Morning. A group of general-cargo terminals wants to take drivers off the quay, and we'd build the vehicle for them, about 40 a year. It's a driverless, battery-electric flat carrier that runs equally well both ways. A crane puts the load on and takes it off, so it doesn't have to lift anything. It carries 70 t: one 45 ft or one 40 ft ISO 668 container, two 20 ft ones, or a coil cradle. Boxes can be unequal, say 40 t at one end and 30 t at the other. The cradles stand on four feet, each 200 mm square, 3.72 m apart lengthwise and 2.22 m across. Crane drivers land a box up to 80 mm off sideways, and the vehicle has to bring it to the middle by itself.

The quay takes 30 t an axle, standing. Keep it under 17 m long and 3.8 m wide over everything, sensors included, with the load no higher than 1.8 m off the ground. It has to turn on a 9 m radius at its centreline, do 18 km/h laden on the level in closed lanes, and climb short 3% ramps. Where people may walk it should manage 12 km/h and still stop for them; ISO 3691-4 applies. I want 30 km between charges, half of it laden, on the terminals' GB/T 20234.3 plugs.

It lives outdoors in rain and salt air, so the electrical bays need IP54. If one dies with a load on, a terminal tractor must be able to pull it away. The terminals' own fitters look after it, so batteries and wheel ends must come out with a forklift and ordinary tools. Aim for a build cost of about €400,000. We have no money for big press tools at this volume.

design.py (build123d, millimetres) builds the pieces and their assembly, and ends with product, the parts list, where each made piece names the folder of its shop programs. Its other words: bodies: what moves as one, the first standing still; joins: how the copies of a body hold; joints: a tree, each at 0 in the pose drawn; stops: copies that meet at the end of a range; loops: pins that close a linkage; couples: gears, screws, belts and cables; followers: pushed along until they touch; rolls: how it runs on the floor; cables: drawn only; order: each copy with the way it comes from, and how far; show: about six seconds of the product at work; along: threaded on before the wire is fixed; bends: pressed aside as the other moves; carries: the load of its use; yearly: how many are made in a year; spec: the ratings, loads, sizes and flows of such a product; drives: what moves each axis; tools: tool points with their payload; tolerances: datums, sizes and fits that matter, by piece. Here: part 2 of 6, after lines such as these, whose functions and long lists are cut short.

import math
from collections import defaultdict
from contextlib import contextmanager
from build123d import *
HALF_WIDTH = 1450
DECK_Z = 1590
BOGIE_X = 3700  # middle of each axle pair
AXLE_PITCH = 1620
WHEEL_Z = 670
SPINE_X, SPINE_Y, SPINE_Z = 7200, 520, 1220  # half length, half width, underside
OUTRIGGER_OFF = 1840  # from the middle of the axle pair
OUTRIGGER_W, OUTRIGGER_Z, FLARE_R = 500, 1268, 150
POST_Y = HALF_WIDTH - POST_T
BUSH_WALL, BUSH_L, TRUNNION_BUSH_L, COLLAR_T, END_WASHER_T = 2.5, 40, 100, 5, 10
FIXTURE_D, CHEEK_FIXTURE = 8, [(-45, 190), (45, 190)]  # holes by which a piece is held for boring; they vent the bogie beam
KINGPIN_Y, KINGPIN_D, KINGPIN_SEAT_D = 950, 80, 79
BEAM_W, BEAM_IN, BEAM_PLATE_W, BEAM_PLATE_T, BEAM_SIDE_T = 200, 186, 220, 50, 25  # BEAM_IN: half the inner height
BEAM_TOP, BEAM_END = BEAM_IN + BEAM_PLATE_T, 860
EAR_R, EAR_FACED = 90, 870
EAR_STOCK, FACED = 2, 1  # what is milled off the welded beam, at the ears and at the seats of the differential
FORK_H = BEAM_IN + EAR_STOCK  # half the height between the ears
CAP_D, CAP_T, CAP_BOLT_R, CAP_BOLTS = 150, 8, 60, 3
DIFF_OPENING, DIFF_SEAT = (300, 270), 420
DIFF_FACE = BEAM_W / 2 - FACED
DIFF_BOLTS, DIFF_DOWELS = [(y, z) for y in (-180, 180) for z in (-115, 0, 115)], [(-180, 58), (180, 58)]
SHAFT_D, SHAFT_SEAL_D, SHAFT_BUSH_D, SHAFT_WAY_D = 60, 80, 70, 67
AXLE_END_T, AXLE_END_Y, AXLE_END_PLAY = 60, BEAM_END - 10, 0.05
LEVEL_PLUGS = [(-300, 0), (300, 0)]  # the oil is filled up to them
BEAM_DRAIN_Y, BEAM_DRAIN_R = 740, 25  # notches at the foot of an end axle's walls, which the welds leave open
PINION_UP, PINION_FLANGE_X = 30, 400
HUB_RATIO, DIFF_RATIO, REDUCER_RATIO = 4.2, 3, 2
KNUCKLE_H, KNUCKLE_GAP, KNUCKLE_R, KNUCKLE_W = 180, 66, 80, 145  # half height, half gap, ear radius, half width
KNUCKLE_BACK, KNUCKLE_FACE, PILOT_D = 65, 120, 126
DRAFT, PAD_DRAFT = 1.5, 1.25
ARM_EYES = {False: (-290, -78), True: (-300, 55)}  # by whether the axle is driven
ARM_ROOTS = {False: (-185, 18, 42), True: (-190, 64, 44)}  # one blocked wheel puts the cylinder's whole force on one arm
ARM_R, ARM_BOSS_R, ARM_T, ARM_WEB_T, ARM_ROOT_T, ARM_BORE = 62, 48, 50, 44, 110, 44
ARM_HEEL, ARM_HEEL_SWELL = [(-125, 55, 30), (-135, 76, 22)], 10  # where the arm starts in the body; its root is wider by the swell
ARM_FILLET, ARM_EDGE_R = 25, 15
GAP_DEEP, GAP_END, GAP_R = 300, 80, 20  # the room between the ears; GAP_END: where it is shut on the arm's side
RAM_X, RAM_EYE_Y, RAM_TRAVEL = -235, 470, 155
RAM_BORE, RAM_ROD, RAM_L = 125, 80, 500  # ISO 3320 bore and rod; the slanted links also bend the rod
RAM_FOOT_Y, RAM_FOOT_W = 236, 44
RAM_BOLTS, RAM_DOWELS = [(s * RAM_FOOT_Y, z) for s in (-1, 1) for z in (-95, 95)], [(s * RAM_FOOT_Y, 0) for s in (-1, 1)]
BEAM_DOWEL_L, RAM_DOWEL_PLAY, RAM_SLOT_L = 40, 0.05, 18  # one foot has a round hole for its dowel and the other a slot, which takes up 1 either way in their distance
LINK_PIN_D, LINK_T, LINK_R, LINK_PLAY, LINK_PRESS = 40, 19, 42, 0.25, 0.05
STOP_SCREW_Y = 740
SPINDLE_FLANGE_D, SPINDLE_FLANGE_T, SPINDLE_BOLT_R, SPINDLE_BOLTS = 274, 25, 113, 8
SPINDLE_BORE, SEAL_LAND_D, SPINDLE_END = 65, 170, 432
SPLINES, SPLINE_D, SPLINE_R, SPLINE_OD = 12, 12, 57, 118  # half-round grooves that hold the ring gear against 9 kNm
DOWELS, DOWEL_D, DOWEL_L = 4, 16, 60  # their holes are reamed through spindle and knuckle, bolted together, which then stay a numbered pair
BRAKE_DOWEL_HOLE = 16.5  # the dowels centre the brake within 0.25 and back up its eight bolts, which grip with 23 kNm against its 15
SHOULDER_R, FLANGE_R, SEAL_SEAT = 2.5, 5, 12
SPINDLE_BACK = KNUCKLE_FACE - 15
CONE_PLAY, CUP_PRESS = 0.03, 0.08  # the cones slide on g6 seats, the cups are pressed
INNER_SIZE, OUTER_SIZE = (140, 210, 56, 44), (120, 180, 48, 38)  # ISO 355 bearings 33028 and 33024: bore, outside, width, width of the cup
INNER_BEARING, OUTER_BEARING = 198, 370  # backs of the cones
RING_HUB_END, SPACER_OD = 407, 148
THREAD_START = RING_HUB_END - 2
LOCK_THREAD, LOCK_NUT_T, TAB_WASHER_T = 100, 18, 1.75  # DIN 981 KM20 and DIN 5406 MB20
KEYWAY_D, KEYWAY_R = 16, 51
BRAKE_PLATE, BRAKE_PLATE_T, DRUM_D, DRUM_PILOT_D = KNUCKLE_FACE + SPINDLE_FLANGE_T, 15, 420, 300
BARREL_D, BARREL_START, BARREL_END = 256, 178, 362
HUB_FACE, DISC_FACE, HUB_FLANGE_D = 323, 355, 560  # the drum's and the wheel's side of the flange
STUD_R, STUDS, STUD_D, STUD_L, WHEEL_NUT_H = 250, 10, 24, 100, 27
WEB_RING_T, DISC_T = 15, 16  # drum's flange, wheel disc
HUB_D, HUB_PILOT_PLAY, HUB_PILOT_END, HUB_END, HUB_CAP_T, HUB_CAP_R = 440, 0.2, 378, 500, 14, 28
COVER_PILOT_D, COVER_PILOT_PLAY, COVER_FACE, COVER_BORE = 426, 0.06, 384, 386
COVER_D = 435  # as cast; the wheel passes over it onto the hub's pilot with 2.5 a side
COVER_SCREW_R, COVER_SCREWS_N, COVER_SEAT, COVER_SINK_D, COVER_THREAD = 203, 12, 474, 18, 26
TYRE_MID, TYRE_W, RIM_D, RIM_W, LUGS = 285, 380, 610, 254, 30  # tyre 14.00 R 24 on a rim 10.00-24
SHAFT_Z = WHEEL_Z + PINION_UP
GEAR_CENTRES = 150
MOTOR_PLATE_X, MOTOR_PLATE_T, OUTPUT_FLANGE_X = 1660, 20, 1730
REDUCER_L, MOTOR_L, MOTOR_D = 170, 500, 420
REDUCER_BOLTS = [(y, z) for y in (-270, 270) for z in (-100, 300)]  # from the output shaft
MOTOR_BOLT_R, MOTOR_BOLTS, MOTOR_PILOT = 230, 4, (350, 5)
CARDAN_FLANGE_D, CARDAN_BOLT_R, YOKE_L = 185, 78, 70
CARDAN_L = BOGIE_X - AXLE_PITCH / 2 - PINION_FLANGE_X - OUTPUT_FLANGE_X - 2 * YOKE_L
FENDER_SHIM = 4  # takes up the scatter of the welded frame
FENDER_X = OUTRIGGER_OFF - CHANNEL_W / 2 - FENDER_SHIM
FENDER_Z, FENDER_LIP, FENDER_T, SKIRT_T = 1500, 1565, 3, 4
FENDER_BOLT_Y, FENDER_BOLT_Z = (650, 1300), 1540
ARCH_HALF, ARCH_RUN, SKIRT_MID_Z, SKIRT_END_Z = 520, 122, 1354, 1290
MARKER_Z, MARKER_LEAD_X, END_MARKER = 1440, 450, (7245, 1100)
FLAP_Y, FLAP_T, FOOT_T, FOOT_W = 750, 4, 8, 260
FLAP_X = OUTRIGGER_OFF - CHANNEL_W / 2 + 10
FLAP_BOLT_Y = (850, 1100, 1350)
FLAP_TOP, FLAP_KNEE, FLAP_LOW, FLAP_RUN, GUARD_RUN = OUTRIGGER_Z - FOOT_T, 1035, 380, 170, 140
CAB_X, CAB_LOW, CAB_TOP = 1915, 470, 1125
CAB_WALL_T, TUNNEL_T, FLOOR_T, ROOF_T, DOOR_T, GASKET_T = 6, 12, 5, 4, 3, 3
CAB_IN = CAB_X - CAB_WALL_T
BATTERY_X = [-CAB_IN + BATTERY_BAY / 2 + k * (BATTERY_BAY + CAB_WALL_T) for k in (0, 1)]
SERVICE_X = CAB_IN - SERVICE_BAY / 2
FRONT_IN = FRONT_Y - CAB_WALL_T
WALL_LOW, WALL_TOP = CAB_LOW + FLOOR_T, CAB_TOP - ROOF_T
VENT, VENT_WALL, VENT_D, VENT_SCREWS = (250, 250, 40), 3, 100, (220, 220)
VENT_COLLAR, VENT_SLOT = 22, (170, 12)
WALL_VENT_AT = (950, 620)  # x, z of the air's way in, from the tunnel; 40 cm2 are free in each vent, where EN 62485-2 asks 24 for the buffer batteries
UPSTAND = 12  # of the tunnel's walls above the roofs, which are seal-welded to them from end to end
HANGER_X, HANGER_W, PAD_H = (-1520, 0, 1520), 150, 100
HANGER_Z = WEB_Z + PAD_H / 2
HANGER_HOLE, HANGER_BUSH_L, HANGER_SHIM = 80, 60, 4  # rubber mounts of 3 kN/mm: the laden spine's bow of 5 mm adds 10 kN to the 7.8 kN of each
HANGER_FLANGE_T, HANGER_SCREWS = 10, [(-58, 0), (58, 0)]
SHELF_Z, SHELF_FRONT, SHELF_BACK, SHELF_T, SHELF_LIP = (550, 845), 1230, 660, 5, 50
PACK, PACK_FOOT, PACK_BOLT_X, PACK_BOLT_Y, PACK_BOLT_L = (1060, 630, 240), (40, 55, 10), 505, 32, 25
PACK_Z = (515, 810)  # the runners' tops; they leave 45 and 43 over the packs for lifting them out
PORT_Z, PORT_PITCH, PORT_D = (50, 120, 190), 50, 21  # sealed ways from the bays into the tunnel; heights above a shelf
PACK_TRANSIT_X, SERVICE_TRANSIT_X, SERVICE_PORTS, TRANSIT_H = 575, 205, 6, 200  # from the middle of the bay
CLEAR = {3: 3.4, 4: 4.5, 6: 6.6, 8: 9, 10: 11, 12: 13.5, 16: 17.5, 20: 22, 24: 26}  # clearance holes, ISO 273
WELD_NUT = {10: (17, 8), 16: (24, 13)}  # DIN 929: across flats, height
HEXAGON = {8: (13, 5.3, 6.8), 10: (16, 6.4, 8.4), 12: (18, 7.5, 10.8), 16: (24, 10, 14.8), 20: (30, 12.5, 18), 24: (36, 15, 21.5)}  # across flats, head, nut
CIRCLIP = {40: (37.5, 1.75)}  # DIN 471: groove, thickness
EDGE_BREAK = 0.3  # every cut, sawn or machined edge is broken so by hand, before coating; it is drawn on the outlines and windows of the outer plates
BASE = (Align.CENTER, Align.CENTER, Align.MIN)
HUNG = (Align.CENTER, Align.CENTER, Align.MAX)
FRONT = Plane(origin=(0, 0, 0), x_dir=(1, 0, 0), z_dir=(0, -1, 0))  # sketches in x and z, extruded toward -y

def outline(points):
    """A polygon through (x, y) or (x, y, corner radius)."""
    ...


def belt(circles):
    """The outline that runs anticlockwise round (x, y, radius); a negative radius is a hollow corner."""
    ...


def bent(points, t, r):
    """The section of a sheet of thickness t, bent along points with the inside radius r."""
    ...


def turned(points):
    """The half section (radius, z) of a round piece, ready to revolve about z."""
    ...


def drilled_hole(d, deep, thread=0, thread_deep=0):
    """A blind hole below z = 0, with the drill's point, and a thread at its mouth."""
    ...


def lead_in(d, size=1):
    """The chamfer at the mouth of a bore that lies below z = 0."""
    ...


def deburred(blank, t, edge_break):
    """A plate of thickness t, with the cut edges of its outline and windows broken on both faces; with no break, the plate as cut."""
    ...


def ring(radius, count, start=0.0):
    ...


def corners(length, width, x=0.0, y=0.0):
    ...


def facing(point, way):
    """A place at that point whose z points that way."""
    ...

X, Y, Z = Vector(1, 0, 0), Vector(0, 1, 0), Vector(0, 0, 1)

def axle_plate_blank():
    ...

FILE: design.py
def make_axle_plate():
    """Top or bottom of the beam; z = 0 is its inner face. The ears are bored and faced when the beam is welded, so that their faces are square to the kingpin."""
    half = BEAM_PLATE_W / 2
    with BuildPart() as plate:
        add(deburred(axle_plate_blank(), BEAM_PLATE_T, EDGE_BREAK))
        with Locations([(0, s * (EAR_FACED + half)) for s in (-1, 1)]):
            Box(2 * BEAM_PLATE_W, BEAM_PLATE_W, EAR_STOCK, align=BASE, mode=Mode.SUBTRACT)
        with Locations([(0, s * KINGPIN_Y, BEAM_PLATE_T) for s in (-1, 1)]):
            add(lead_in(KINGPIN_D + 2 * BUSH_WALL), mode=Mode.SUBTRACT)
    return plate.part


def beam_side(threads, driven):
    """A wall of the beam, with M20 threads at those places."""
    with BuildPart() as side:
        with BuildSketch():
            Rectangle(2 * BEAM_END, 2 * BEAM_IN)
            if threads:
                with Locations(threads):
                    Circle(20 / 2, mode=Mode.SUBTRACT)
            if driven:
                RectangleRounded(*DIFF_OPENING, 30, mode=Mode.SUBTRACT)
                with Locations(DIFF_BOLTS):
                    Circle(16 / 2, mode=Mode.SUBTRACT)
        extrude(amount=BEAM_SIDE_T)
    return side.part


def make_axle_side():
    with BuildPart() as side:
        add(beam_side(RAM_BOLTS + [(s * STOP_SCREW_Y, 0) for s in (-1, 1)], False))
        with Locations(RAM_DOWELS):
            Hole(DOWEL_D / 2)
        with Locations([(s * BEAM_DRAIN_Y, -BEAM_IN) for s in (-1, 1)]):
            Hole(BEAM_DRAIN_R)
    return side.part


def oil_bath_side(threads, dowels):
    """Every hole into the oil is shut by its bolt, dowel or plug."""
    with BuildPart() as side:
        add(beam_side(threads, True))
        with Locations(dowels):
            Hole(DOWEL_D / 2)
        with Locations((0, 0, BEAM_SIDE_T)):
            Box(DIFF_SEAT, 2 * BEAM_IN, FACED, align=HUNG, mode=Mode.SUBTRACT)
    return side.part


def make_drive_axle_side():
    """Carries the steering cylinder and the differential's cover."""
    return oil_bath_side(RAM_BOLTS, RAM_DOWELS)


def make_carrier_side():
    """Carries the differential."""
    with BuildPart() as side:
        add(oil_bath_side([], DIFF_DOWELS))
        with Locations(LEVEL_PLUGS):
            Hole(OIL_PLUG_D / 2)
    return side.part


def axle_end_blank():
    with BuildPart() as end:
        Box(BEAM_W - 2 * (BEAM_SIDE_T + AXLE_END_PLAY), 2 * BEAM_IN, AXLE_END_T, align=HUNG)
    return end.part


def make_axle_end():
    """Holds the half shaft's bush and seal, each against a shoulder, right beside the drive joint."""
    with BuildPart() as end:
        add(axle_end_blank())
        Hole(SHAFT_WAY_D / 2)
        Cylinder(SHAFT_BUSH_D / 2, SEAL_SEAT + BUSH_L + 1, align=HUNG, mode=Mode.SUBTRACT)
        Cylinder(SHAFT_SEAL_D / 2, SEAL_SEAT, align=HUNG, mode=Mode.SUBTRACT)
        add(lead_in(SHAFT_SEAL_D), mode=Mode.SUBTRACT)
    return end.part


def knuckle_plan(grow, face):
    """The ears and the spindle pad from above, larger by grow."""
    w = KNUCKLE_W + grow
    return belt([(0, 0, KNUCKLE_R + grow), (KNUCKLE_W - 15, KNUCKLE_BACK + 15, 15 + grow), (w, face, 0), (-w, face, 0), (15 - KNUCKLE_W, KNUCKLE_BACK + 15, 15 + grow)])


def arm_step(tip, t, swell=0):
    """The upper half of a step of the arm, t thick, from its heel to the circle tip."""
    circles, grow = [tip] + [(x, y, r + swell) for x, y, r in ARM_HEEL], math.tan(math.radians(DRAFT)) * t / 2
    with BuildPart() as step:
        loft([belt([(x, y, r + grow) for x, y, r in circles]), Pos(0, 0, t / 2) * belt(circles)], ruled=True)
    return step.part


def knuckle_blank(driven, stock=0.0):
    """The casting without its gap, parted at z = 0, with stock on the faces that are machined."""
    slope, pad_slope = (math.tan(math.radians(angle)) for angle in (DRAFT, PAD_DRAFT))
    high, past = KNUCKLE_H + stock, KNUCKLE_FACE + ARM_FILLET  # the arm's fillet runs out in the face of the pad
    with BuildPart() as blank:
        add(arm_step(ARM_ROOTS[driven], ARM_ROOT_T, ARM_HEEL_SWELL))
        fillet(blank.edges().group_by(Axis.Z)[-1], ARM_EDGE_R)
        loft([knuckle_plan(slope * KNUCKLE_H, past), Pos(0, 0, high) * knuckle_plan(-slope * stock, past)], ruled=True)
        fillet(blank.edges(Select.NEW).filter_by_position(Axis.Z, 1, high), ARM_FILLET)
        split(bisect_by=Plane(origin=(0, KNUCKLE_FACE + stock / 2, high), z_dir=(0, 1, pad_slope * bool(stock))), keep=Keep.BOTTOM)
        add(arm_step((*ARM_EYES[driven], ARM_R), ARM_WEB_T))
        with Locations(ARM_EYES[driven]):
            Cone(ARM_BOSS_R, ARM_BOSS_R - slope * (ARM_T / 2 + stock), ARM_T / 2 + stock, align=BASE)
        mirror(about=Plane.XY)
    return blank.part


def knuckle_gap():
    """The cored room between the ears, in which the drive joint turns. On the arm's side a wall runs from ear to ear."""
    side, mouth = KNUCKLE_W + 25, KNUCKLE_BACK - GAP_DEEP
    with BuildPart() as gap:
        extrude(outline([(side, mouth), (side, KNUCKLE_BACK), (-GAP_END, KNUCKLE_BACK), (-side, mouth)]), KNUCKLE_GAP, both=True)
        fillet([edge for edge in gap.edges() if edge.center().X < side - 1 and edge.center().Y > mouth + 1], GAP_R)
    return gap.part


SPINDLE_BOLT_DEEP, DOWEL_DEEP = 40, 25
KINGPIN_LOW, KINGPIN_TOP, KINGPIN_LIP_D = KNUCKLE_GAP + 4, BEAM_TOP - 6, 72  # each pin is shut in between this lip and its cap
EAR_FIXTURE, ARM_FIXTURES, FIXTURE_SINK = [(-76, 35), (76, 35)], {False: (-238, -28), True: (-243, 28)}, (16, 40)  # holes by which it is held for milling
EAR_FIXTURE_DEEP = KNUCKLE_H - KNUCKLE_GAP + FIXTURE_D


def steering_knuckle(driven):
    with BuildPart() as knuckle:
        add(knuckle_blank(driven))
        add(knuckle_gap(), mode=Mode.SUBTRACT)
        Hole(KINGPIN_LIP_D / 2)
        with Locations([facing(way * KNUCKLE_H, way) for way in (Z, -Z)]):
            Cylinder(KINGPIN_SEAT_D / 2, KNUCKLE_H - KINGPIN_LOW, align=HUNG, mode=Mode.SUBTRACT)
            add(lead_in(KINGPIN_SEAT_D), mode=Mode.SUBTRACT)
        with Locations([facing((*ARM_EYES[driven], s * ARM_T / 2), Z * s) for s in (-1, 1)]):
            Cylinder(ARM_BORE / 2, ARM_T, align=HUNG, mode=Mode.SUBTRACT)
            add(lead_in(ARM_BORE), mode=Mode.SUBTRACT)
        with Locations(ARM_FIXTURES[driven]):
            Hole(FIXTURE_D / 2)
        with Locations(facing((0, KNUCKLE_FACE, 0), Y)):
            Cylinder(PILOT_D / 2, KNUCKLE_FACE, align=HUNG, mode=Mode.SUBTRACT)
            with Locations(ring(SPINDLE_BOLT_R, SPINDLE_BOLTS, 180 / SPINDLE_BOLTS)):
                Cylinder(20 / 2, SPINDLE_BOLT_DEEP, align=HUNG, mode=Mode.SUBTRACT)
            with Locations(ring(SPINDLE_BOLT_R, DOWELS)):
                add(drilled_hole(DOWEL_D, DOWEL_DEEP), mode=Mode.SUBTRACT)
        r, deep = FIXTURE_SINK[0] / 2, FIXTURE_SINK[1]
        sunk = turned([(0, 0), (r, 0), (r, -deep), (FIXTURE_D / 2, -deep - 0.6 * (r - FIXTURE_D / 2)), (FIXTURE_D / 2, -EAR_FIXTURE_DEEP), (0, -EAR_FIXTURE_DEEP)])
        with Locations([facing((x, y, s * KNUCKLE_H), Z * s) for x, y in EAR_FIXTURE for s in (-1, 1)]):
            add(Solid.revolve(sunk, 360, Axis.Z), mode=Mode.SUBTRACT)
    return knuckle.part


def make_knuckle():
    return steering_knuckle(False)


def make_drive_knuckle():
    return steering_knuckle(True)


# Laden, 80 kN press the edge of a kingpin's seat with 51 MPa; a bump of 1.5 g makes that 77 and a side force of 0.3 makes it 87, all less than the fit's 100.
KINGPIN_SEAT, KINGPIN_JOURNAL = KINGPIN_SEAT_D + 0.1, KINGPIN_D - 0.08
PULLER_HOLE = (28, 50, 30, 40)  # drill, its depth, thread, its depth; drawing the pin takes 400 kN, and a puller M30 x 2 of class 10.9 bears 515
THRUST_D, THRUST_SHIM, THRUST_PLAY = 140, 1, 0.1  # a shim under each ring is chosen to leave that play


def make_kingpin():
    seat, journal, low = KINGPIN_SEAT / 2, KINGPIN_JOURNAL / 2, KINGPIN_LOW
    with BuildPart() as pin:
        revolve(turned([(0, low), (seat - 1, low), (seat, low + 3), (seat, KNUCKLE_H + 1), (journal, KNUCKLE_H + 5), (journal, KINGPIN_TOP - 1), (journal - 1, KINGPIN_TOP), (0, KINGPIN_TOP)]), Axis.Z)
        with Locations((0, 0, KINGPIN_TOP)):
            add(drilled_hole(*PULLER_HOLE), mode=Mode.SUBTRACT)
    return pin.part


def make_thrust_ring():
    """Runs between milled faces; the kingpin's grease leaves across it and keeps the dirt out."""
    with BuildPart() as thrust:
        Cylinder(THRUST_D / 2, FORK_H - KNUCKLE_H - THRUST_SHIM - THRUST_PLAY, align=BASE)
        Hole((KINGPIN_D + 0.5) / 2)
        chamfer(thrust.edges().filter_by(GeomType.CIRCLE), 0.6)
    return thrust.part


def make_kingpin_shim():
    return sleeve(KINGPIN_SEAT_D + 0.5, THRUST_D, THRUST_SHIM)


def make_kingpin_cap():
    with BuildPart() as cap:
        Cylinder(CAP_D / 2, CAP_T, align=BASE)
        with Locations(ring(CAP_BOLT_R, CAP_BOLTS)):
            Hole(CLEAR[10] / 2)
        Hole(6 / 2)
    return cap.part


SENSOR_NIPPLE = (-26, 0, 40)


def make_angle_sensor():
    with BuildPart() as sensor:
        Cylinder(CAP_D / 2, CAP_T, align=BASE)
        Cylinder(38, 40, align=BASE)
        with Locations(facing((0, -30, 24), -Y)):
            Cylinder(8, 26, align=BASE)
        with Locations(ring(CAP_BOLT_R, CAP_BOLTS)):
            Hole(CLEAR[10] / 2)
        with Locations(SENSOR_NIPPLE):
            Hole(6 / 2)
    return sensor.part


def make_sensor_magnet():
    with BuildPart() as magnet:
        Cylinder(20, 3, align=BASE)
    return magnet.part


def steering_link(driven, t=LINK_T):
    x, y = ARM_EYES[driven]
    length = math.hypot(x - RAM_X, KINGPIN_Y + y - RAM_EYE_Y)
    with BuildPart() as link:
        with BuildSketch():
            with Locations((length / 2, 0)):
                SlotCenterToCenter(length, 2 * LINK_R)
            with Locations((0, 0), (length, 0)):
                Circle(LINK_PIN_D / 2, mode=Mode.SUBTRACT)
        extrude(amount=t)
    return link.part


def make_steering_link():
    return steering_link(False)


def make_drive_steering_link():
    return steering_link(True)


def make_steering_cylinder():
    """Along y about its own axis; its two feet reach the beam at +x. The dowels place it, and four bolts grip the bare blasted faces with 170 kN."""
    reach, barrel = -RAM_X - BEAM_W / 2, RAM_BORE / 2 + 10
    with BuildPart() as cylinder:
        with Locations(facing((0, 0, 0), Y)):
            Cylinder(barrel, RAM_L)
        for y in {y for y, z in RAM_BOLTS}:
            extrude(FRONT.offset(-y) * belt([(0, 0, barrel), (reach, -72, 0), (reach, 72, 0)]), RAM_FOOT_W / 2, both=True)
            with Locations((reach - 15, y, 0)):
                Box(30, RAM_FOOT_W, 240)
        with Locations([(0, s * (RAM_TRAVEL + 50), 50) for s in (-1, 1)]):
            Cylinder(16, 30, align=BASE)
        with Locations(facing((0, 0, 0), Y)):
            Cylinder(RAM_BORE / 2, 2 * RAM_TRAVEL + 61, mode=Mode.SUBTRACT)
            Hole(RAM_ROD / 2 + 0.05)
        with Locations([facing((reach, y, z), X) for y, z in RAM_BOLTS]):
            Hole(CLEAR[20] / 2)
        with BuildSketch(Plane.YZ.offset(reach)):
            with Locations(RAM_DOWELS[0]):
                Circle((DOWEL_D + RAM_DOWEL_PLAY) / 2)
            with Locations(RAM_DOWELS[1]):
                SlotOverall(RAM_SLOT_L, DOWEL_D + RAM_DOWEL_PLAY)
        extrude(amount=-BEAM_DOWEL_L / 2 - 2, mode=Mode.SUBTRACT)
    return cylinder.part


def make_steering_rod():
    neck = RAM_EYE_Y - LINK_R - 6
    with BuildPart() as rod:
        with Locations(facing((0, 0, 0), Y)):
            Cylinder(RAM_ROD / 2, 2 * neck)
            Cylinder(RAM_BORE / 2 - 0.05, 60)
        for s in (-1, 1):
            extrude(belt([(0, s * RAM_EYE_Y, LINK_R), (-s * RAM_ROD / 2, s * neck, 0), (s * RAM_ROD / 2, s * neck, 0)]), ARM_T / 2, both=True)
        with Locations([(0, s * RAM_EYE_Y) for s in (-1, 1)]):
            Hole(ARM_BORE / 2)
    return rod.part


# ---------------------------------------------------------------- wheel end, about z from the kingpin outward
def make_spindle():
    """Machined from a quenched and tempered forging. A side force of 0.3 bends it with 130 MPa at the inner bearing's shoulder."""
    flange, bore, seal, bush, way = SPINDLE_FLANGE_D / 2, SPINDLE_BORE / 2, SHAFT_SEAL_D / 2, SHAFT_BUSH_D / 2, SHAFT_WAY_D / 2
    pilot, land, spline, tip, back = (PILOT_D - 0.1) / 2, SEAL_LAND_D / 2, SPLINE_OD / 2, LOCK_THREAD / 2, SPINDLE_BACK
    inner, outer = ((size[0] - CONE_PLAY) / 2 for size in (INNER_SIZE, OUTER_SIZE))
    outside = [(pilot - 1, back), (pilot, back + 1), (pilot, KNUCKLE_FACE), (flange, KNUCKLE_FACE), (flange, BRAKE_PLATE), (land, BRAKE_PLATE, FLANGE_R), (land, INNER_BEARING - 2), (land - 1, INNER_BEARING),
               (inner, INNER_BEARING, SHOULDER_R), (inner, INNER_SEAT_END), (outer, OUTER_SEAT_START), (outer, OUTER_BEARING - 2), (spline, OUTER_BEARING), (spline, THREAD_START - 1), (spline - 1, THREAD_START),
               (tip, THREAD_START), (tip, SPINDLE_END - 1.5), (tip - 1.5, SPINDLE_END)]
    inside = [(bore + 1, SPINDLE_END), (bore, SPINDLE_END - 1), (bore, SPINDLE_END - 120), (way, SPINDLE_END - 122), (way, back + SEAL_SEAT + BUSH_L + 1), (bush, back + SEAL_SEAT + BUSH_L + 1),
              (bush, back + SEAL_SEAT + 1), (bush + 1, back + SEAL_SEAT), (seal, back + SEAL_SEAT), (seal, back + 1), (seal + 1, back)]
    with BuildPart() as spindle:
        revolve(turned(outside + inside), Axis.Z)
        with Locations(ring(SPINDLE_BOLT_R, SPINDLE_BOLTS, 180 / SPINDLE_BOLTS)):
            Hole(CLEAR[20] / 2)
        with Locations(ring(SPINDLE_BOLT_R, DOWELS)):
            Hole(DOWEL_D / 2)
        with Locations([(x, y, OUTER_BEARING) for x, y in ring(SPLINE_R, SPLINES)]):
            Cylinder(SPLINE_D / 2, SPINDLE_END - OUTER_BEARING, align=BASE, mode=Mode.SUBTRACT)
        with Locations((KEYWAY_R, 0, THREAD_START)):
            Cylinder(KEYWAY_D / 2, SPINDLE_END - THREAD_START, align=BASE, mode=Mode.SUBTRACT)
    return spindle.part


INNER_SEAT_END, OUTER_SEAT_START = INNER_BEARING + INNER_SIZE[2] + 2, OUTER_BEARING - OUTER_SIZE[2] - 12
INNER_CUP, OUTER_CUP = INNER_BEARING + INNER_SIZE[2], OUTER_BEARING - OUTER_SIZE[2]  # the shoulders that the cups lie on
HUB_COLLAR, HUB_WELL_R, CUP_SHOULDER = HUB_FACE - WEB_RING_T - 3, 186, 8


def hub_shape(stock=0.0):
    """The outside of the hub's half section, parted in the middle of the flange, with stock on the faces that are machined."""
    slope, r, flange, parting = math.tan(math.radians(DRAFT)), BARREL_D / 2, HUB_FLANGE_D / 2, (HUB_FACE + DISC_FACE) / 2
    drum, wheel, cover, lean = DRUM_PILOT_D / 2 + stock, (HUB_D - HUB_PILOT_PLAY) / 2 + stock, (COVER_PILOT_D - COVER_PILOT_PLAY) / 2, 0.7 * bool(stock)
    rim, crest = flange + stock - lean, [(flange + stock, parting)] * bool(stock)
    spigot = [(wheel, COVER_FACE + stock)] if stock else [(wheel, HUB_PILOT_END - 1), (wheel - 1, HUB_PILOT_END), (cover, HUB_PILOT_END), (cover, COVER_FACE - 1), (cover - 1, COVER_FACE)]
    return [(r - slope * stock, BARREL_START - stock), (r + slope * (HUB_COLLAR - BARREL_START), HUB_COLLAR, 12), (drum, HUB_COLLAR), (drum + lean, HUB_FACE - stock), (rim, HUB_FACE - stock), *crest, (rim, DISC_FACE + stock),
            (wheel + lean, DISC_FACE + stock), *spigot, (HUB_WELL_R + 2 * slope * (COVER_FACE + stock - BARREL_END), COVER_FACE + stock), (HUB_WELL_R, BARREL_END, 8)]


def hub_bore(stock=0.0):
    """The inside of that section, from the outer end."""
    inner, outer = ((size[1] - CUP_PRESS) / 2 for size in (INNER_SIZE, OUTER_SIZE))
    wide, narrow = (size[1] / 2 - CUP_SHOULDER for size in (INNER_SIZE, OUTER_SIZE))
    waist = [(outer - stock, OUTER_CUP + stock), (narrow, OUTER_CUP + stock), (narrow, OUTER_CUP - 12), (wide, INNER_CUP + 12), (wide, INNER_CUP - stock), (inner - stock, INNER_CUP - stock)]
    if stock:
        return [(outer - stock, BARREL_END), *waist, (inner - stock, BARREL_START - stock)]
    return [(outer + 1, BARREL_END), (outer, BARREL_END - 1), *waist, (inner, BARREL_START + 1), (inner + 1, BARREL_START)]


def make_wheel_hub():
    """One casting from the bearings to the studs, with machined pilots for the drum, the wheel and the cover."""
    with BuildPart() as hub:
        revolve(turned(hub_shape() + hub_bore()), Axis.Z)
        with Locations(ring(STUD_R, STUDS)):
            Hole(STUD_D / 2)
        with Locations([(x, y, COVER_FACE) for x, y in ring(COVER_SCREW_R, COVER_SCREWS_N)]):
            add(drilled_hole(8.5, COVER_THREAD + 4, 10, COVER_THREAD), mode=Mode.SUBTRACT)
    return hub.part


def bearing_cone(bore, outside, width, cup):
    """With its rollers; its back is on z = 0."""
    r, race = bore / 2, outside / 2
    with BuildPart() as cone:
        revolve(turned([(r + 3, 0), (r + 14, 0), (r + 14, 6), (race - 4.1, width - cup - 2), (race - 11.1, width - 3), (r + 6, width - 3), (r + 6, width), (r, width), (r, 3)]), Axis.Z)
    return cone.part


def bearing_cup(bore, outside, width, cup):
    race = outside / 2
    with BuildPart() as part:
        revolve(turned([(race, width - cup), (race, width - 1), (race - 1, width), (race - 11, width), (race - 11, width - 3), (race - 4.3, width - cup)]), Axis.Z)
    return part.part


def make_bearing_cone():
    return bearing_cone(*OUTER_SIZE)


def make_bearing_cup():
    return bearing_cup(*OUTER_SIZE)


def make_inner_bearing_cone():
    return bearing_cone(*INNER_SIZE)


def make_inner_bearing_cup():
    return bearing_cup(*INNER_SIZE)


def sleeve(bore, outside, length):
    with BuildPart() as part:
        Cylinder(outside / 2, length, align=BASE)
        Hole(bore / 2)
    return part.part


def make_hub_seal():
    return sleeve(SEAL_LAND_D, INNER_SIZE[1], 15)


def make_shaft_seal():
    return sleeve(SHAFT_D, SHAFT_SEAL_D, 10)


def make_spindle_plug():
    with BuildPart() as plug:
        Cylinder(SHAFT_SEAL_D / 2, 10, align=BASE)
        with Locations((0, 0, 2)):
            Cylinder(SHAFT_SEAL_D / 2 - 3, 10, align=BASE, mode=Mode.SUBTRACT)
    return plug.part


def dowel(length):
    with BuildPart() as pin:
        Cylinder(DOWEL_D / 2, length, align=BASE)
        chamfer(pin.edges().filter_by(GeomType.CIRCLE), DOWEL_D / 10)
    return pin.part


def make_spindle_dowel():
    return dowel(DOWEL_L)


def make_beam_dowel():
    return dowel(BEAM_DOWEL_L)


def make_pivot_bush():
    return sleeve(KINGPIN_D, KINGPIN_D + 2 * BUSH_WALL, BUSH_L)


def make_shaft_bush():
    return sleeve(SHAFT_D, SHAFT_BUSH_D, BUSH_L)


STUB_COLLAR_D, STUB_WASHER_T = 108, 3


def make_stub_washer():
    return sleeve(SHAFT_D + 0.5, STUB_COLLAR_D, STUB_WASHER_T)


def make_spindle_spacer():
    with BuildPart() as spacer:
        add(sleeve(SPLINE_OD + 0.2, SPACER_OD, RING_HUB_END - OUTER_BEARING))
        chamfer(spacer.edges().filter_by(GeomType.CIRCLE), 1)
    return spacer.part


def make_arm_bush():
    return sleeve(LINK_PIN_D, ARM_BORE, ARM_T)


def make_spindle_bush():
    return sleeve(SHAFT_D, SPINDLE_BORE, BUSH_L)


LOCK_NUT_D = 130


def make_lock_nut():
    with BuildPart() as nut:
        Cylinder(LOCK_NUT_D / 2, LOCK_NUT_T, align=BASE)
        Hole(LOCK_THREAD / 2)
        with PolarLocations(LOCK_NUT_D / 2, 4):
            Box(8, 10, LOCK_NUT_T, align=BASE, mode=Mode.SUBTRACT)
    return nut.part


def make_tab_washer():
    """Its inner tab lies in the shaft's keyway, and one outer tab is bent into a slot of the nut."""
    root = LOCK_NUT_D / 2 - 3.5
    with BuildPart() as washer:
        with BuildSketch():
            Circle(60)
            with PolarLocations(64, 16, 360 / 17, 360 * 16 / 17):
                Rectangle(14, 9)
            with Locations((root + TAB_WASHER_T, 0)):
                Rectangle(8, 9, align=(Align.MAX, Align.CENTER))
            Circle(LOCK_THREAD / 2 + 0.1, mode=Mode.SUBTRACT)
            with Locations((LOCK_THREAD / 2, 0)):
                Rectangle(7, 12)
        extrude(amount=TAB_WASHER_T)
        with Locations((root, 0)):
            Box(TAB_WASHER_T, 9, 10, align=(Align.MIN, Align.CENTER, Align.MIN))
    return washer.part

def make_brake():
    """Back plate, two shoes, and the wedge housing at +x."""
    shoe, start = DRUM_D / 2 - 1, BRAKE_PLATE + BRAKE_PLATE_T
    with BuildPart() as brake:
        with BuildSketch(Plane.XY.offset(start)):
            Circle(shoe)
            Circle(shoe - 36, mode=Mode.SUBTRACT)
            Rectangle(DRUM_D, 90, mode=Mode.SUBTRACT)
        extrude(amount=130)
        with Locations((0, 0, BRAKE_PLATE)):
            Cylinder(shoe - 4, BRAKE_PLATE_T, align=BASE)
        with Locations([(s * 178, 0, start) for s in (-1, 1)]):
            Box(40, 100, 90, align=BASE)
        with Locations((187, 0, -30)):
            Box(46, 70, BRAKE_PLATE + 30, align=BASE)
        Hole(SEAL_LAND_D / 2 + FLANGE_R + 0.5)
        with Locations(ring(SPINDLE_BOLT_R, DOWELS)):
            Hole(BRAKE_DOWEL_HOLE / 2)
        with Locations(ring(SPINDLE_BOLT_R, SPINDLE_BOLTS, 180 / SPINDLE_BOLTS)):
            Hole(CLEAR[20] / 2)
    return brake.part


def make_brake_chamber():
    with BuildPart() as chamber:
        revolve(turned([(0, 0), (28, 0), (28, 25), (72, 45, 15), (72, 95), (80, 95), (80, 112), (72, 112), (72, 165), (80, 165), (80, 182), (72, 182), (72, 275, 30), (12, 275), (12, 290), (0, 290)]), Axis.Z)
    return chamber.part


def make_brake_drum():
    r, web = DRUM_D / 2, HUB_FACE - WEB_RING_T
    with BuildPart() as drum:
        revolve(turned([(r, BRAKE_PLATE + 10), (r + 22, BRAKE_PLATE + 10), (r + 22, BRAKE_PLATE + 35), (r + 16, BRAKE_PLATE + 45), (r + 16, web), (HUB_FLANGE_D / 2, web), (HUB_FLANGE_D / 2, HUB_FACE), (DRUM_PILOT_D / 2 + 0.1, HUB_FACE), (DRUM_PILOT_D / 2 + 0.1, web), (r, web)]), Axis.Z)
        with Locations(ring(STUD_R, STUDS)):
            Hole(25 / 2)
    return drum.part


def make_wheel_stud():
    with BuildPart() as stud:
        revolve(turned([(0, 10), (16, 10), (18, 8), (18, 0), (STUD_D / 2, 0), (STUD_D / 2, 1.5 - STUD_L), (STUD_D / 2 - 1.5, -STUD_L), (0, -STUD_L)]), Axis.Z)
    return stud.part


def make_wheel_nut():
    with BuildPart() as nut:
        revolve(turned([(0, 0), (26, 0), (26, 5), (18, 9), (0, 9)]), Axis.Z)  # the captive collar bears on the disc with 150 MPa
        with BuildSketch():
            RegularPolygon(HEXAGON[STUD_D][0] / 2, 6, major_radius=False)
        extrude(amount=WHEEL_NUT_H)
        Hole(STUD_D / 2)
    return nut.part


COVER_MOUTH = HUB_PILOT_END + 0.5
OIL_PLUGS, OIL_PLUG_D, OIL_PLUG_L = [(0, -140), (0, 140)], 10, 8  # one drains while the other vents; DIN 906 M10 x 1


def cover_shape(stock=0.0):
    """The half section of the cup that shuts a hub."""
    r, bore, mouth, floor = COVER_D / 2, COVER_BORE / 2, COVER_MOUTH - stock, HUB_END - HUB_CAP_T
    slope = math.tan(math.radians(DRAFT))
    return [(bore, mouth), (r + slope * stock, mouth), (r - slope * (HUB_END - COVER_MOUTH), HUB_END, HUB_CAP_R), (0, HUB_END), (0, floor), (bore, floor, 20)]


def make_hub_cap():
    with BuildPart() as cover:
        revolve(turned(cover_shape()), Axis.Z)
        with Locations((0, 0, COVER_FACE)):
            Cylinder(COVER_PILOT_D / 2, 20, align=HUNG, mode=Mode.SUBTRACT)
        with Locations([(x, y, HUB_END) for x, y in ring(COVER_SCREW_R, COVER_SCREWS_N)]):
            CounterBoreHole(CLEAR[10] / 2, COVER_SINK_D / 2, HUB_END - COVER_SEAT)
        with Locations(OIL_PLUGS):
            Hole(OIL_PLUG_D / 2)
    return cover.part


def make_oil_plug():
    with BuildPart() as plug:
        Cylinder(OIL_PLUG_D / 2, OIL_PLUG_L, align=HUNG)
        with BuildSketch():
            RegularPolygon(2.5, 6, major_radius=False)
        extrude(amount=-4, mode=Mode.SUBTRACT)
    return plug.part


def make_rim():
    """Multi-piece rim 10.00-24 with its disc; ten studs on a 500 circle, pilot 440."""
    r, a, b = RIM_D / 2, TYRE_MID - RIM_W / 2, TYRE_MID + RIM_W / 2
    with BuildPart() as rim:
        revolve(turned([(r - 9, a - 20), (r + 20, a - 14), (r + 38, a - 26), (r + 42, a - 14), (r + 32, a), (r, a), (r, b), (r + 32, b), (r + 42, b + 14), (r + 38, b + 26), (r + 20, b + 14), (r + 4, b + 16), (r + 4, b + 26), (r - 9, b + 26),
                        (r - 9, DISC_FACE + DISC_T + 14), (r - 23, DISC_FACE + DISC_T), (HUB_D / 2 + 0.1, DISC_FACE + DISC_T), (HUB_D / 2 + 0.1, DISC_FACE), (r - 9, DISC_FACE)]), Axis.Z)
        with Locations(ring(STUD_R, STUDS)):
            Hole(CLEAR[24] / 2)
        with Locations([(*ring(r - 16, 1, 18)[0], DISC_FACE + DISC_T)]):
            Cylinder(5, 55, align=BASE)  # valve
    return rim.part


def make_tyre():
    r, bead, half = WHEEL_Z, RIM_D / 2, TYRE_W / 2
    outside = [(bead, RIM_W / 2), (bead + 40, RIM_W / 2), (bead + 90, half - 10, 60), (bead + 190, half + 2, 300), (r - 12, half - 22, 45), (r, 60)]
    inside = [(r - 60, half - 90), (r - 105, half - 43), (bead + 130, half - 35), (bead + 50, RIM_W / 2 - 35), (bead, RIM_W / 2 - 35)]
    section = outside + [(p[0], -p[1], *p[2:]) for p in outside[::-1]] + [(p[0], -p[1], *p[2:]) for p in inside[::-1]] + inside
    with BuildPart() as tyre:
        revolve(turned([(p[0], TYRE_MID + p[1], *p[2:]) for p in section]), Axis.Z)
        grooves = []
        for s in (-1, 1):
            groove = Plane.XZ * outline([(r + 5, TYRE_MID + s * 25), (r - 28, TYRE_MID + s * 35), (r - 36, TYRE_MID + s * (half - 50)), (r - 75, TYRE_MID + s * (half + 5)), (r + 5, TYRE_MID + s * (half + 5))])
            grooves += [Rot(0, 0, (k + 0.25 * s) * 360 / LUGS) * Pos(0, -20, 0) * Solid.extrude(groove, Y * 40) for k in range(LUGS)]
        add(grooves, mode=Mode.SUBTRACT)
    return tyre.part


# ---------------------------------------------------------------- drive line; teeth are drawn at their pitch circles
SUN_R, GEAR_START, GEAR_W, JOINT_R = 52, SPINDLE_END + 0.3, 48, 59
JOINT_MOUTH, JOINT_NECK_R, BOOT_LIP, BOOT_T = 22, 38, 11, 4
RING_R = SUN_R * (HUB_RATIO - 1)


def make_planet_carrier():
    """Centred on the hub's pilot; twelve screws of class 12.9 pass 18 kNm by friction."""
    with BuildPart() as carrier:
        add(make_hub_cap())
        with Locations([(x, y, GEAR_START) for x, y in ring((SUN_R + RING_R) / 2, 3)]):
            Cylinder((RING_R - SUN_R) / 2 - 0.5, GEAR_W, align=BASE)
            Cylinder(22, HUB_END - GEAR_START - 4, align=BASE)
    return carrier.part


def make_ring_gear():
    """Slides on the spindle's spline, between the outer cone and the lock nut."""
    web = COVER_FACE + 4
    with BuildPart() as gear:
        revolve(turned([(0, OUTER_BEARING), (76, OUTER_BEARING), (94, web), (RING_R + 18, web), (RING_R + 18, GEAR_START + GEAR_W), (RING_R, GEAR_START + GEAR_W), (RING_R, GEAR_START), (RING_R + 10, GEAR_START - 6),
                        (RING_R + 10, RING_HUB_END), (0, RING_HUB_END)]), Axis.Z)
        with BuildSketch(Plane.XY.offset(OUTER_BEARING)):
            Circle(SPLINE_OD / 2 + 0.05)
            with Locations(ring(SPLINE_R, SPLINES)):
                Circle(SPLINE_D / 2 - 0.05, mode=Mode.SUBTRACT)
        extrude(amount=RING_HUB_END - OUTER_BEARING, mode=Mode.SUBTRACT)
    return gear.part


def make_sun_gear():
    with BuildPart() as sun:
        with BuildSketch(Plane.XY.offset(GEAR_START)):
            Circle(SUN_R)
            RegularPolygon(27, 12, mode=Mode.SUBTRACT)  # spline
        extrude(amount=GEAR_W)
    return sun.part


def make_stub_shaft():
    r, collar = (SHAFT_D - 0.1) / 2, SPINDLE_BACK - STUB_WASHER_T - 0.2
    with BuildPart() as shaft:
        with BuildSketch(Plane.XZ):
            Circle(JOINT_R)
            add(outline([(0, 0), (JOINT_NECK_R, 0), (JOINT_NECK_R, 83), (STUB_COLLAR_D / 2, collar - 8), (STUB_COLLAR_D / 2, collar), (r, collar), (r, GEAR_START), (0, GEAR_START)]))
            with Locations((0, -JOINT_R)):
                SlotCenterToCenter(2 * JOINT_R, 85, rotation=90, mode=Mode.SUBTRACT)
            with Locations((0, -JOINT_MOUTH)):
                Rectangle(2 * JOINT_R, 2 * GEAR_START, align=Align.MIN, mode=Mode.INTERSECT)
        revolve(axis=Axis.Z)
        with BuildSketch(Plane.XY.offset(GEAR_START)):
            RegularPolygon(27, 12)
        extrude(amount=GEAR_W)
    return shaft.part


def make_half_shaft():
    r = (SHAFT_D - 0.1) / 2
    with BuildPart() as shaft:
        revolve(turned([(0, 25 - KINGPIN_Y), (r - 2, 25 - KINGPIN_Y), (r, 29 - KINGPIN_Y), (r, -80), (22, -65), (22, 0), (0, 0)]), Axis.Z)
        Sphere(42)
    return shaft.part


def make_joint_boot():
    """A cup on the half shaft, whose lip slides on the round bell of the joint."""
    r = (SHAFT_D - 0.1) / 2
    with BuildPart() as boot:
        with BuildSketch(Plane.XZ):
            for wall, mode in ((BOOT_T, Mode.ADD), (0, Mode.SUBTRACT)):
                Circle(JOINT_R + wall, mode=mode)
                Rectangle(2 * (r + wall), 92, align=(Align.CENTER, Align.MAX), mode=mode)
            with Locations((0, BOOT_LIP)):
                Rectangle(2 * JOINT_R, 2 * JOINT_R, align=(Align.MIN, Align.MAX), mode=Mode.INTERSECT)
        revolve(axis=Axis.Z)
    return boot.part


def make_differential_carrier():
    face, pinion = DIFF_FACE, facing((0, 0, PINION_UP), X)
    with BuildPart() as carrier:
        with BuildSketch(Plane.YZ.offset(face)):
            RectangleRounded(410, 300, 25)
        extrude(amount=20)
        revolve(pinion * turned([(0, face + 20), (118, face + 20), (112, 175, 30), (72, 260, 40), (72, 345), (0, 345)]), Axis((0, 0, PINION_UP), X))
        for s in (-1, 1):
            extrude(FRONT.offset(s * 110) * belt([(0, 0, 68), (face, -80, 0), (face, 80, 0)]), 15, both=True)
        with Locations(facing((0, 0, 0), Y)):
            Cylinder(135, 180, mode=Mode.SUBTRACT)
            Hole(45)
        revolve(pinion * turned([(0, face), (60, face), (60, 165), (32, 165), (32, 345), (0, 345)]), Axis((0, 0, PINION_UP), X), mode=Mode.SUBTRACT)
        with Locations([facing((0, y, z), X) for y, z in DIFF_BOLTS]):
            Hole(CLEAR[16] / 2)
        with Locations([facing((0, y, z), X) for y, z in DIFF_DOWELS]):
            Hole((DOWEL_D + 0.05) / 2)
    return carrier.part


def make_crown_wheel():
    """With the differential's cage, about z."""
    with BuildPart() as crown:
        revolve(turned([(SHAFT_D / 2, -125), (44.9, -125), (44.9, -94), (70, -88), (70, -72), (130, -72), (130, -130 / DIFF_RATIO), (85, -85 / DIFF_RATIO), (72, -28), (72, 70, 25), (50, 94), (44.9, 94), (44.9, 125), (SHAFT_D / 2, 125)]), Axis.Z)
    return crown.part


def make_drive_pinion():
    with BuildPart() as pinion:
        revolve(turned([(0, 82), (82 / DIFF_RATIO, 82), (128 / DIFF_RATIO, 128), (42, 164), (31.9, 164), (31.9, 346), (42, 346), (42, PINION_FLANGE_X - 18), (CARDAN_FLANGE_D / 2, PINION_FLANGE_X - 18), (CARDAN_FLANGE_D / 2, PINION_FLANGE_X), (0, PINION_FLANGE_X)]), Axis.Z)
        with Locations([(x, y, PINION_FLANGE_X) for x, y in ring(CARDAN_BOLT_R, 4, 45)]):
            Hole(12 / 2, 20)
    return pinion.part


def make_differential_cover():
    with BuildPart() as cover:
        with BuildSketch():
            RectangleRounded(410, 300, 25)
        extrude(amount=10)
        with BuildSketch():
            RectangleRounded(250, 260, 60)
        extrude(amount=50, taper=15)
        with BuildSketch():
            RectangleRounded(236, 246, 53)
        extrude(amount=43, taper=15, mode=Mode.SUBTRACT)
        with Locations(DIFF_BOLTS):
            Hole(CLEAR[16] / 2)
    return cover.part


def fork(reach):
    """The ears of a cardan yoke about the cross at the origin, along x, reaching back to z = -reach."""
    with BuildPart() as ears:
        for s in (-1, 1):
            extrude(Plane.YZ.offset(s * 48) * belt([(0, 0, 24), (-24, -reach, 0), (24, -reach, 0)]), 9, both=True)
        with Locations(facing((0, 0, 0), X)):
            Hole(13)
    return ears.part


def make_flange_yoke():
    with BuildPart() as yoke:
        add(fork(YOKE_L))
        with Locations((0, 0, -YOKE_L)):
            Cylinder(CARDAN_FLANGE_D / 2, 14, align=BASE)
        with Locations([(x, y, -YOKE_L) for x, y in ring(CARDAN_BOLT_R, 4, 45)]):
            Hole(CLEAR[12] / 2)
    return yoke.part


def make_cardan_cross():
    with BuildPart() as cross:
        Box(44, 44, 30)
        with Locations(facing((0, 0, 0), X), facing((0, 0, 0), Y)):
            Cylinder(12.95, 114)
            Cylinder(15, 77.6)
    return cross.part


def make_cardan_tube():
    with BuildPart() as tube:
        add(fork(55))
        revolve(turned([(0, -45), (60, -45), (60, -58), (38, -75), (38, -CARDAN_L + 135), (0, -CARDAN_L + 135)]), Axis.Z)
        with BuildSketch(Plane.XY.offset(-100)):
            RegularPolygon(28, 6)  # spline
        extrude(amount=-CARDAN_L, mode=Mode.SUBTRACT)
    return tube.part


def make_slip_yoke():
    with BuildPart() as yoke:
        add(fork(55))
        revolve(turned([(0, -45), (60, -45), (60, -58), (30, -75), (0, -75)]), Axis.Z)
        with BuildSketch(Plane.XY.offset(-75)):
            RegularPolygon(27.9, 6)
        extrude(amount=-280)
    return yoke.part


# The reducer and the motor lie along z, with the output shaft on z and the motor above it at +y; z = 0 is the mounting face.
INPUT_R = GEAR_CENTRES / (1 + REDUCER_RATIO)
OUTPUT_OUT = OUTPUT_FLANGE_X - MOTOR_PLATE_X


def make_reducer_case():
    with BuildPart() as case:
        extrude(belt([(0, 0, 135), (0, GEAR_CENTRES, 110)]), -REDUCER_L)
        extrude(outline([(s * 300, y, 25) for s, y in ((-1, -130), (1, -130), (1, 330), (-1, 330))]), -20)
        with Locations((0, GEAR_CENTRES, -REDUCER_L)):
            Cylinder(MOTOR_BOLT_R + 18, 25, align=BASE)
            Cylinder(MOTOR_PILOT[0] / 2, MOTOR_PILOT[1] + 1, align=BASE, mode=Mode.SUBTRACT)
        extrude(Plane.XY.offset(-35) * belt([(0, 0, 112), (0, GEAR_CENTRES, 70)]), -100, mode=Mode.SUBTRACT)
        with Locations((0, 0, -150)):
            Cylinder(35, 150, align=BASE, mode=Mode.SUBTRACT)
        with Locations((0, GEAR_CENTRES, -15)):
            Cylinder(40, REDUCER_L, align=HUNG, mode=Mode.SUBTRACT)
        with Locations(REDUCER_BOLTS):
            Hole(CLEAR[20] / 2, 20)
        with Locations([(x, GEAR_CENTRES + y, -REDUCER_L) for x, y in ring(MOTOR_BOLT_R, MOTOR_BOLTS, 45)]):
            Hole(16 / 2, 25)
    return case.part


def make_reducer_pinion():
    with BuildPart() as pinion:
        revolve(turned([(0, -16), (39.9, -16), (39.9, -35.3), (46, -35.3), (46, -50), (INPUT_R - 0.05, -50), (INPUT_R - 0.05, -120), (46, -120), (46, -134.7), (39.9, -134.7), (39.9, -REDUCER_L + 8), (29, -REDUCER_L + 8), (25, -REDUCER_L + 12), (0, -REDUCER_L + 12)]), Axis.Z)
        with BuildSketch(Plane.XY.offset(-REDUCER_L)):
            RegularPolygon(27.05, 12)
        extrude(amount=90, mode=Mode.SUBTRACT)
    return pinion.part


def make_reducer_output():
    wheel = GEAR_CENTRES - INPUT_R - 0.05
    with BuildPart() as output:
        revolve(turned([(0, -149), (34.9, -149), (34.9, -134), (50, -134), (50, -120), (wheel, -120), (wheel, -50), (50, -50), (50, -36), (34.9, -36), (34.9, OUTPUT_OUT - 18), (CARDAN_FLANGE_D / 2, OUTPUT_OUT - 18), (CARDAN_FLANGE_D / 2, OUTPUT_OUT), (0, OUTPUT_OUT)]), Axis.Z)
        with Locations([(x, y, OUTPUT_OUT) for x, y in ring(CARDAN_BOLT_R, 4, 45)]):
            Hole(12 / 2, 20)
    return output.part


def make_motor_stator():
    """Housing with water jacket, stator and resolver cap; its flange is on z = 0, with a spigot that centres it in the reducer."""
    r, flange, pilot, high = MOTOR_D / 2, MOTOR_BOLT_R + 18, (MOTOR_PILOT[0] - 0.04) / 2, MOTOR_PILOT[1]
    with BuildPart() as stator:
        revolve(turned([(35, high), (pilot - 1, high), (pilot, high - 1), (pilot, 0), (flange, 0), (flange, -20), (r, -20), (r, -MOTOR_L + 40, 20), (75, -MOTOR_L + 40), (70, -MOTOR_L), (0, -MOTOR_L), (0, -MOTOR_L + 20), (35, -MOTOR_L + 20), (35, -MOTOR_L + 65), (r - 25, -MOTOR_L + 65),
                        (r - 25, -MOTOR_L + 85), (135, -MOTOR_L + 85), (135, -MOTOR_L + 125), (121, -MOTOR_L + 125), (121, -85), (135, -85), (135, -45), (r - 25, -45), (r - 25, -25), (35, -25)]), Axis.Z)
        with Locations((-r - 30, 0, -MOTOR_L + 130)):
            Box(100, 220, 150)  # terminal box
        with Locations(ring(MOTOR_BOLT_R, MOTOR_BOLTS, 45)):
            Hole(CLEAR[16] / 2, 20)
    return stator.part


def make_motor_rotor():
    with BuildPart() as rotor:
        revolve(turned([(0, 0), (34.9, 0), (34.9, -26), (45, -26), (45, -85), (120, -85), (120, -MOTOR_L + 125), (45, -MOTOR_L + 125), (45, -MOTOR_L + 66), (34.9, -MOTOR_L + 66), (34.9, -MOTOR_L + 25), (0, -MOTOR_L + 25)]), Axis.Z)
        with BuildSketch():
            RegularPolygon(27, 12)
        extrude(amount=80)
    return rotor.part


# ---------------------------------------------------------------- fasteners
def make_bolt(d, length):
    flats, head, _ = HEXAGON[d]
    with BuildPart() as bolt:
        with BuildSketch():
            RegularPolygon(flats / 2, 6, major_radius=False)
        extrude(amount=head)
        Cylinder(d / 2, length, align=HUNG)
    return bolt.part


def make_pack_bolt():
    with BuildPart() as bolt:
        add(make_bolt(10, PACK_BOLT_L))
        Cone(11, 9, 2, align=BASE)
    return bolt.part


def make_nut(d):
    flats, _, high = HEXAGON[d]
    with BuildPart() as nut:
        with BuildSketch():
            RegularPolygon(flats / 2, 6, major_radius=False)
            Circle(d / 2, mode=Mode.SUBTRACT)
        extrude(amount=high)
    return nut.part


def make_weld_nut(d):
    flats, high = WELD_NUT[d]
    with BuildPart() as nut:
        with BuildSketch():
            RegularPolygon(flats / 2, 6, major_radius=False)
            Circle(d / 2, mode=Mode.SUBTRACT)
        extrude(amount=high)
    return nut.part


def make_cap_screw(d, length):
    head, key = {3: (5.5, 2.5), 4: (7, 3), 6: (10, 5), 10: (16, 8)}[d]
    with BuildPart() as screw:
        Cylinder(head / 2, d, align=BASE)
        Cylinder(d / 2, length, align=HUNG)
        with BuildSketch(Plane.XY.offset(d)):
            RegularPolygon(key / 2, 6, major_radius=False)
        extrude(amount=-0.55 * d, mode=Mode.SUBTRACT)
    return screw.part


def make_countersunk_screw(d, length):
    head = 2.24 * d
    with BuildPart() as screw:
        revolve(turned([(0, 0), (head / 2, 0), (d / 2, (d - head) / 2), (d / 2, -length), (0, -length)]), Axis.Z)
        with BuildSketch():
            RegularPolygon(0.31 * d, 6, major_radius=False)
        extrude(amount=-0.4 * d, mode=Mode.SUBTRACT)
    return screw.part


def make_circlip(d):
    groove, t = CIRCLIP[d]
    with BuildPart() as clip:
        with BuildSketch():
            Circle(groove / 2 + 0.11 * d)
            Circle(groove / 2, mode=Mode.SUBTRACT)
            with Locations((0, -d / 2)):
                Rectangle(6, d / 2, mode=Mode.SUBTRACT)
        extrude(amount=-t)
    return clip.part


# ---------------------------------------------------------------- fenders, flaps and guards
def make_fender(edge_break=EDGE_BREAK):
    inner, outer = SPINE_Y + 5, HALF_WIDTH - SKIRT_T
    with BuildPart() as fender:
        extrude(FRONT.offset(5 - POST_Y) * bent([(-FENDER_X, FENDER_LIP), (-FENDER_X, FENDER_Z), (FENDER_X, FENDER_Z), (FENDER_X, FENDER_LIP)], FENDER_T, 4), POST_Y - inner - 20)
        extrude(Plane.YZ * bent([(inner, FENDER_LIP), (inner, FENDER_Z), (outer, FENDER_Z), (outer, FENDER_LIP)], FENDER_T, 4), FENDER_X - 15, both=True)
        with Locations([facing((0, y, FENDER_BOLT_Z), X) for y in FENDER_BOLT_Y]):
            Hole(CLEAR[10] / 2)
        with Locations([(s * (FENDER_X - 120), inner + 60, FENDER_Z) for s in (-1, 1)]):
            Hole(10)  # drains
    return deburred(fender.part, FENDER_T, edge_break)


def make_fender_skirt(edge_break=EDGE_BREAK):
    half, top = OUTRIGGER_OFF - OUTRIGGER_W / 2 - 2, FENDER_Z - 3
    near, far, low = AXLE_PITCH / 2 - ARCH_HALF, AXLE_PITCH / 2 + ARCH_HALF, SKIRT_END_Z - 10
    arch = [(near - ARCH_RUN, SKIRT_MID_Z, 20), (near, top, 20), (far, top, 20), (far + top - low, low)]
    with BuildPart() as skirt:
        extrude(Plane.YZ * bent([(HALF_WIDTH, SKIRT_END_Z), (HALF_WIDTH, DECK_Z), (HALF_WIDTH - 35, DECK_Z)], SKIRT_T, 5), half, both=True)
        extrude(FRONT.offset(-HALF_WIDTH) * outline(arch + [(-x, *rest) for x, *rest in arch[::-1]]), 10, both=True, mode=Mode.SUBTRACT)
        with Locations(facing((0, HALF_WIDTH, MARKER_Z), Y)):
            Hole(CLEAR[12] / 2)
    return deburred(skirt.part, SKIRT_T, edge_break)


def make_fender_shim():
    return sleeve(CLEAR[10], 30, FENDER_SHIM)


def make_fender_rib():
    with BuildPart() as rib:
        extrude(outline([(SPINE_Y + 20, FENDER_Z), (SPINE_Y + 20, FENDER_Z - 90), (HALF_WIDTH - 20, FENDER_Z - 25), (HALF_WIDTH - 20, FENDER_Z)]), CAB_WALL_T / 2, both=True)
    return rib.part


FLAP_HALF, FLAP_MID = (HALF_WIDTH - FLAP_Y) / 2, (HALF_WIDTH + FLAP_Y) / 2
GUARD_END = BOGIE_X - CAB_X - 2


def make_flap_foot(edge_break=EDGE_BREAK):
    with BuildPart() as foot:
        with Locations((FLAP_X, 0, FLAP_TOP)):
            Box(FOOT_W, 2 * FLAP_HALF, FOOT_T, align=(Align.MIN, Align.CENTER, Align.MIN))
        with Locations([(OUTRIGGER_OFF, y - FLAP_MID, FLAP_TOP) for y in FLAP_BOLT_Y]):
            Hole(CLEAR[10] / 2)
    return deburred(foot.part, FOOT_T, edge_break)


def slope(run):
    """The face that leans toward the tyre, from just under the foot to the knee."""
    return [(FLAP_X + 0.05 * run, FLAP_TOP - 0.05 * (FLAP_TOP - FLAP_KNEE)), (FLAP_X + run, FLAP_KNEE)]


def make_mud_flap(edge_break=EDGE_BREAK):
    with BuildPart() as flap:
        extrude(FRONT * bent(slope(FLAP_RUN) + [(FLAP_X + FLAP_RUN, FLAP_LOW)], FLAP_T, 5), FLAP_HALF - FLAP_T, both=True)
    return deburred(flap.part, FLAP_T, edge_break)


def make_flap_cheek(edge_break=EDGE_BREAK):
    """Stitch-welded to the flap, so that it stays straight."""
    knee = FLAP_X + FLAP_RUN
    with BuildPart() as cheek:
        extrude(outline([(FLAP_X, FLAP_TOP), (knee, FLAP_KNEE, 9), (knee, FLAP_LOW), (knee + 60, FLAP_LOW, 10), (knee + 60, FLAP_KNEE - 35, 40), (FLAP_X + FOOT_W, FLAP_TOP)]), FLAP_T / 2, both=True)
    return deburred(cheek.part, FLAP_T, edge_break)


def make_wheel_guard(edge_break=EDGE_BREAK):
    with BuildPart() as guard:
        extrude(FRONT * bent(slope(GUARD_RUN) + [(GUARD_END, FLAP_KNEE)], FLAP_T, 5), FLAP_HALF - FLAP_T, both=True)
    return deburred(guard.part, FLAP_T, edge_break)


def make_guard_cheek(edge_break=EDGE_BREAK):
    with BuildPart() as cheek:
        extrude(outline([(FLAP_X, FLAP_TOP), (FLAP_X + GUARD_RUN, FLAP_KNEE, 9), (GUARD_END, FLAP_KNEE), (GUARD_END, FLAP_TOP)]), FLAP_T / 2, both=True)
    return deburred(cheek.part, FLAP_T, edge_break)


# ---------------------------------------------------------------- cabinet
def make_cabinet_end(edge_break=EDGE_BREAK):
    slot = [(-130, WALL_LOW), (-130, SHAFT_Z + 130, 130), (130, SHAFT_Z + 130, 130), (130, WALL_LOW)]  # for the cardan shaft
    with BuildPart() as wall:
        extrude(outline([(-FRONT_IN, WALL_LOW), *slot, (FRONT_IN, WALL_LOW), (FRONT_IN, WALL_TOP), (-FRONT_IN, WALL_TOP)]), CAB_WALL_T)
    return deburred(wall.part, CAB_WALL_T, edge_break)


TRANSITS = {"Pack transit": (1, [(x + PACK_TRANSIT_X, z + PORT_Z[1]) for x in BATTERY_X for z in PACK_Z]), "Service transit": (SERVICE_PORTS, [(SERVICE_X + SERVICE_TRANSIT_X, SHELF_Z[0] + PORT_Z[1])])}  # columns of ports, middles


def vent_holes():
    with BuildSketch() as holes:
        Circle(VENT_D / 2)
        with Locations(corners(*VENT_SCREWS)):
            Circle(4 / 2)
    return holes.sketch


def make_vent():
    """A hood with slots low in its sides, over a collar that keeps water out; its filter mat and gasket aren't drawn"""
    length, width, high = VENT
    with BuildPart() as vent:
        with BuildSketch():
            RectangleRounded(length, width, 12)
        extrude(amount=high)
        fillet(vent.edges().group_by(Axis.Z)[-1], VENT_WALL)
        with BuildSketch(Plane.XY.offset(VENT_WALL)):
            Rectangle(length - 2 * VENT_WALL, VENT_SCREWS[1] - 20)
            Rectangle(VENT_SCREWS[0] - 20, width - 2 * VENT_WALL)
        extrude(amount=high - 2 * VENT_WALL, mode=Mode.SUBTRACT)
        with Locations((0, 0, VENT_WALL)):
            Box(VENT_SLOT[0], width, VENT_SLOT[1], align=BASE, mode=Mode.SUBTRACT)
        Cylinder(VENT_D / 2 + VENT_WALL, VENT_COLLAR, align=BASE)
        Cylinder(VENT_D / 2, VENT_COLLAR, align=BASE, mode=Mode.SUBTRACT)
        with Locations([(x, y, high) for x, y in corners(*VENT_SCREWS)]):
            CounterBoreHole(CLEAR[4] / 2, 12 / 2, high - VENT_WALL)
    return vent.part


def make_tunnel_wall(edge_break=EDGE_BREAK):
    """The cabinet hangs from the spine by this wall's three lugs."""
    half, top = HANGER_W / 2, CAB_TOP + UPSTAND
    lugs = [corner for x in HANGER_X[::-1] for corner in ((x + half, top, 20), (x + half, HANGER_Z + half, 50), (x - half, HANGER_Z + half, 50), (x - half, top, 20))]
    with BuildPart() as wall:
        with BuildSketch():
            add(outline([(-CAB_IN, WALL_LOW), (CAB_IN, WALL_LOW), (CAB_IN, top), *lugs, (-CAB_IN, top)]))
            for columns, middles in TRANSITS.values():
                with Locations(middles):
                    RectangleRounded(columns * PORT_PITCH, TRANSIT_H, 10, mode=Mode.SUBTRACT)
            with Locations([(x, HANGER_Z) for x in HANGER_X]):
                Circle((HANGER_HOLE + 1) / 2, mode=Mode.SUBTRACT)
                with Locations(HANGER_SCREWS):
                    Circle(10 / 2, mode=Mode.SUBTRACT)
            with Locations(WALL_VENT_AT):
                add(vent_holes(), mode=Mode.SUBTRACT)
        extrude(amount=TUNNEL_T)
    return deburred(wall.part, TUNNEL_T, edge_break)
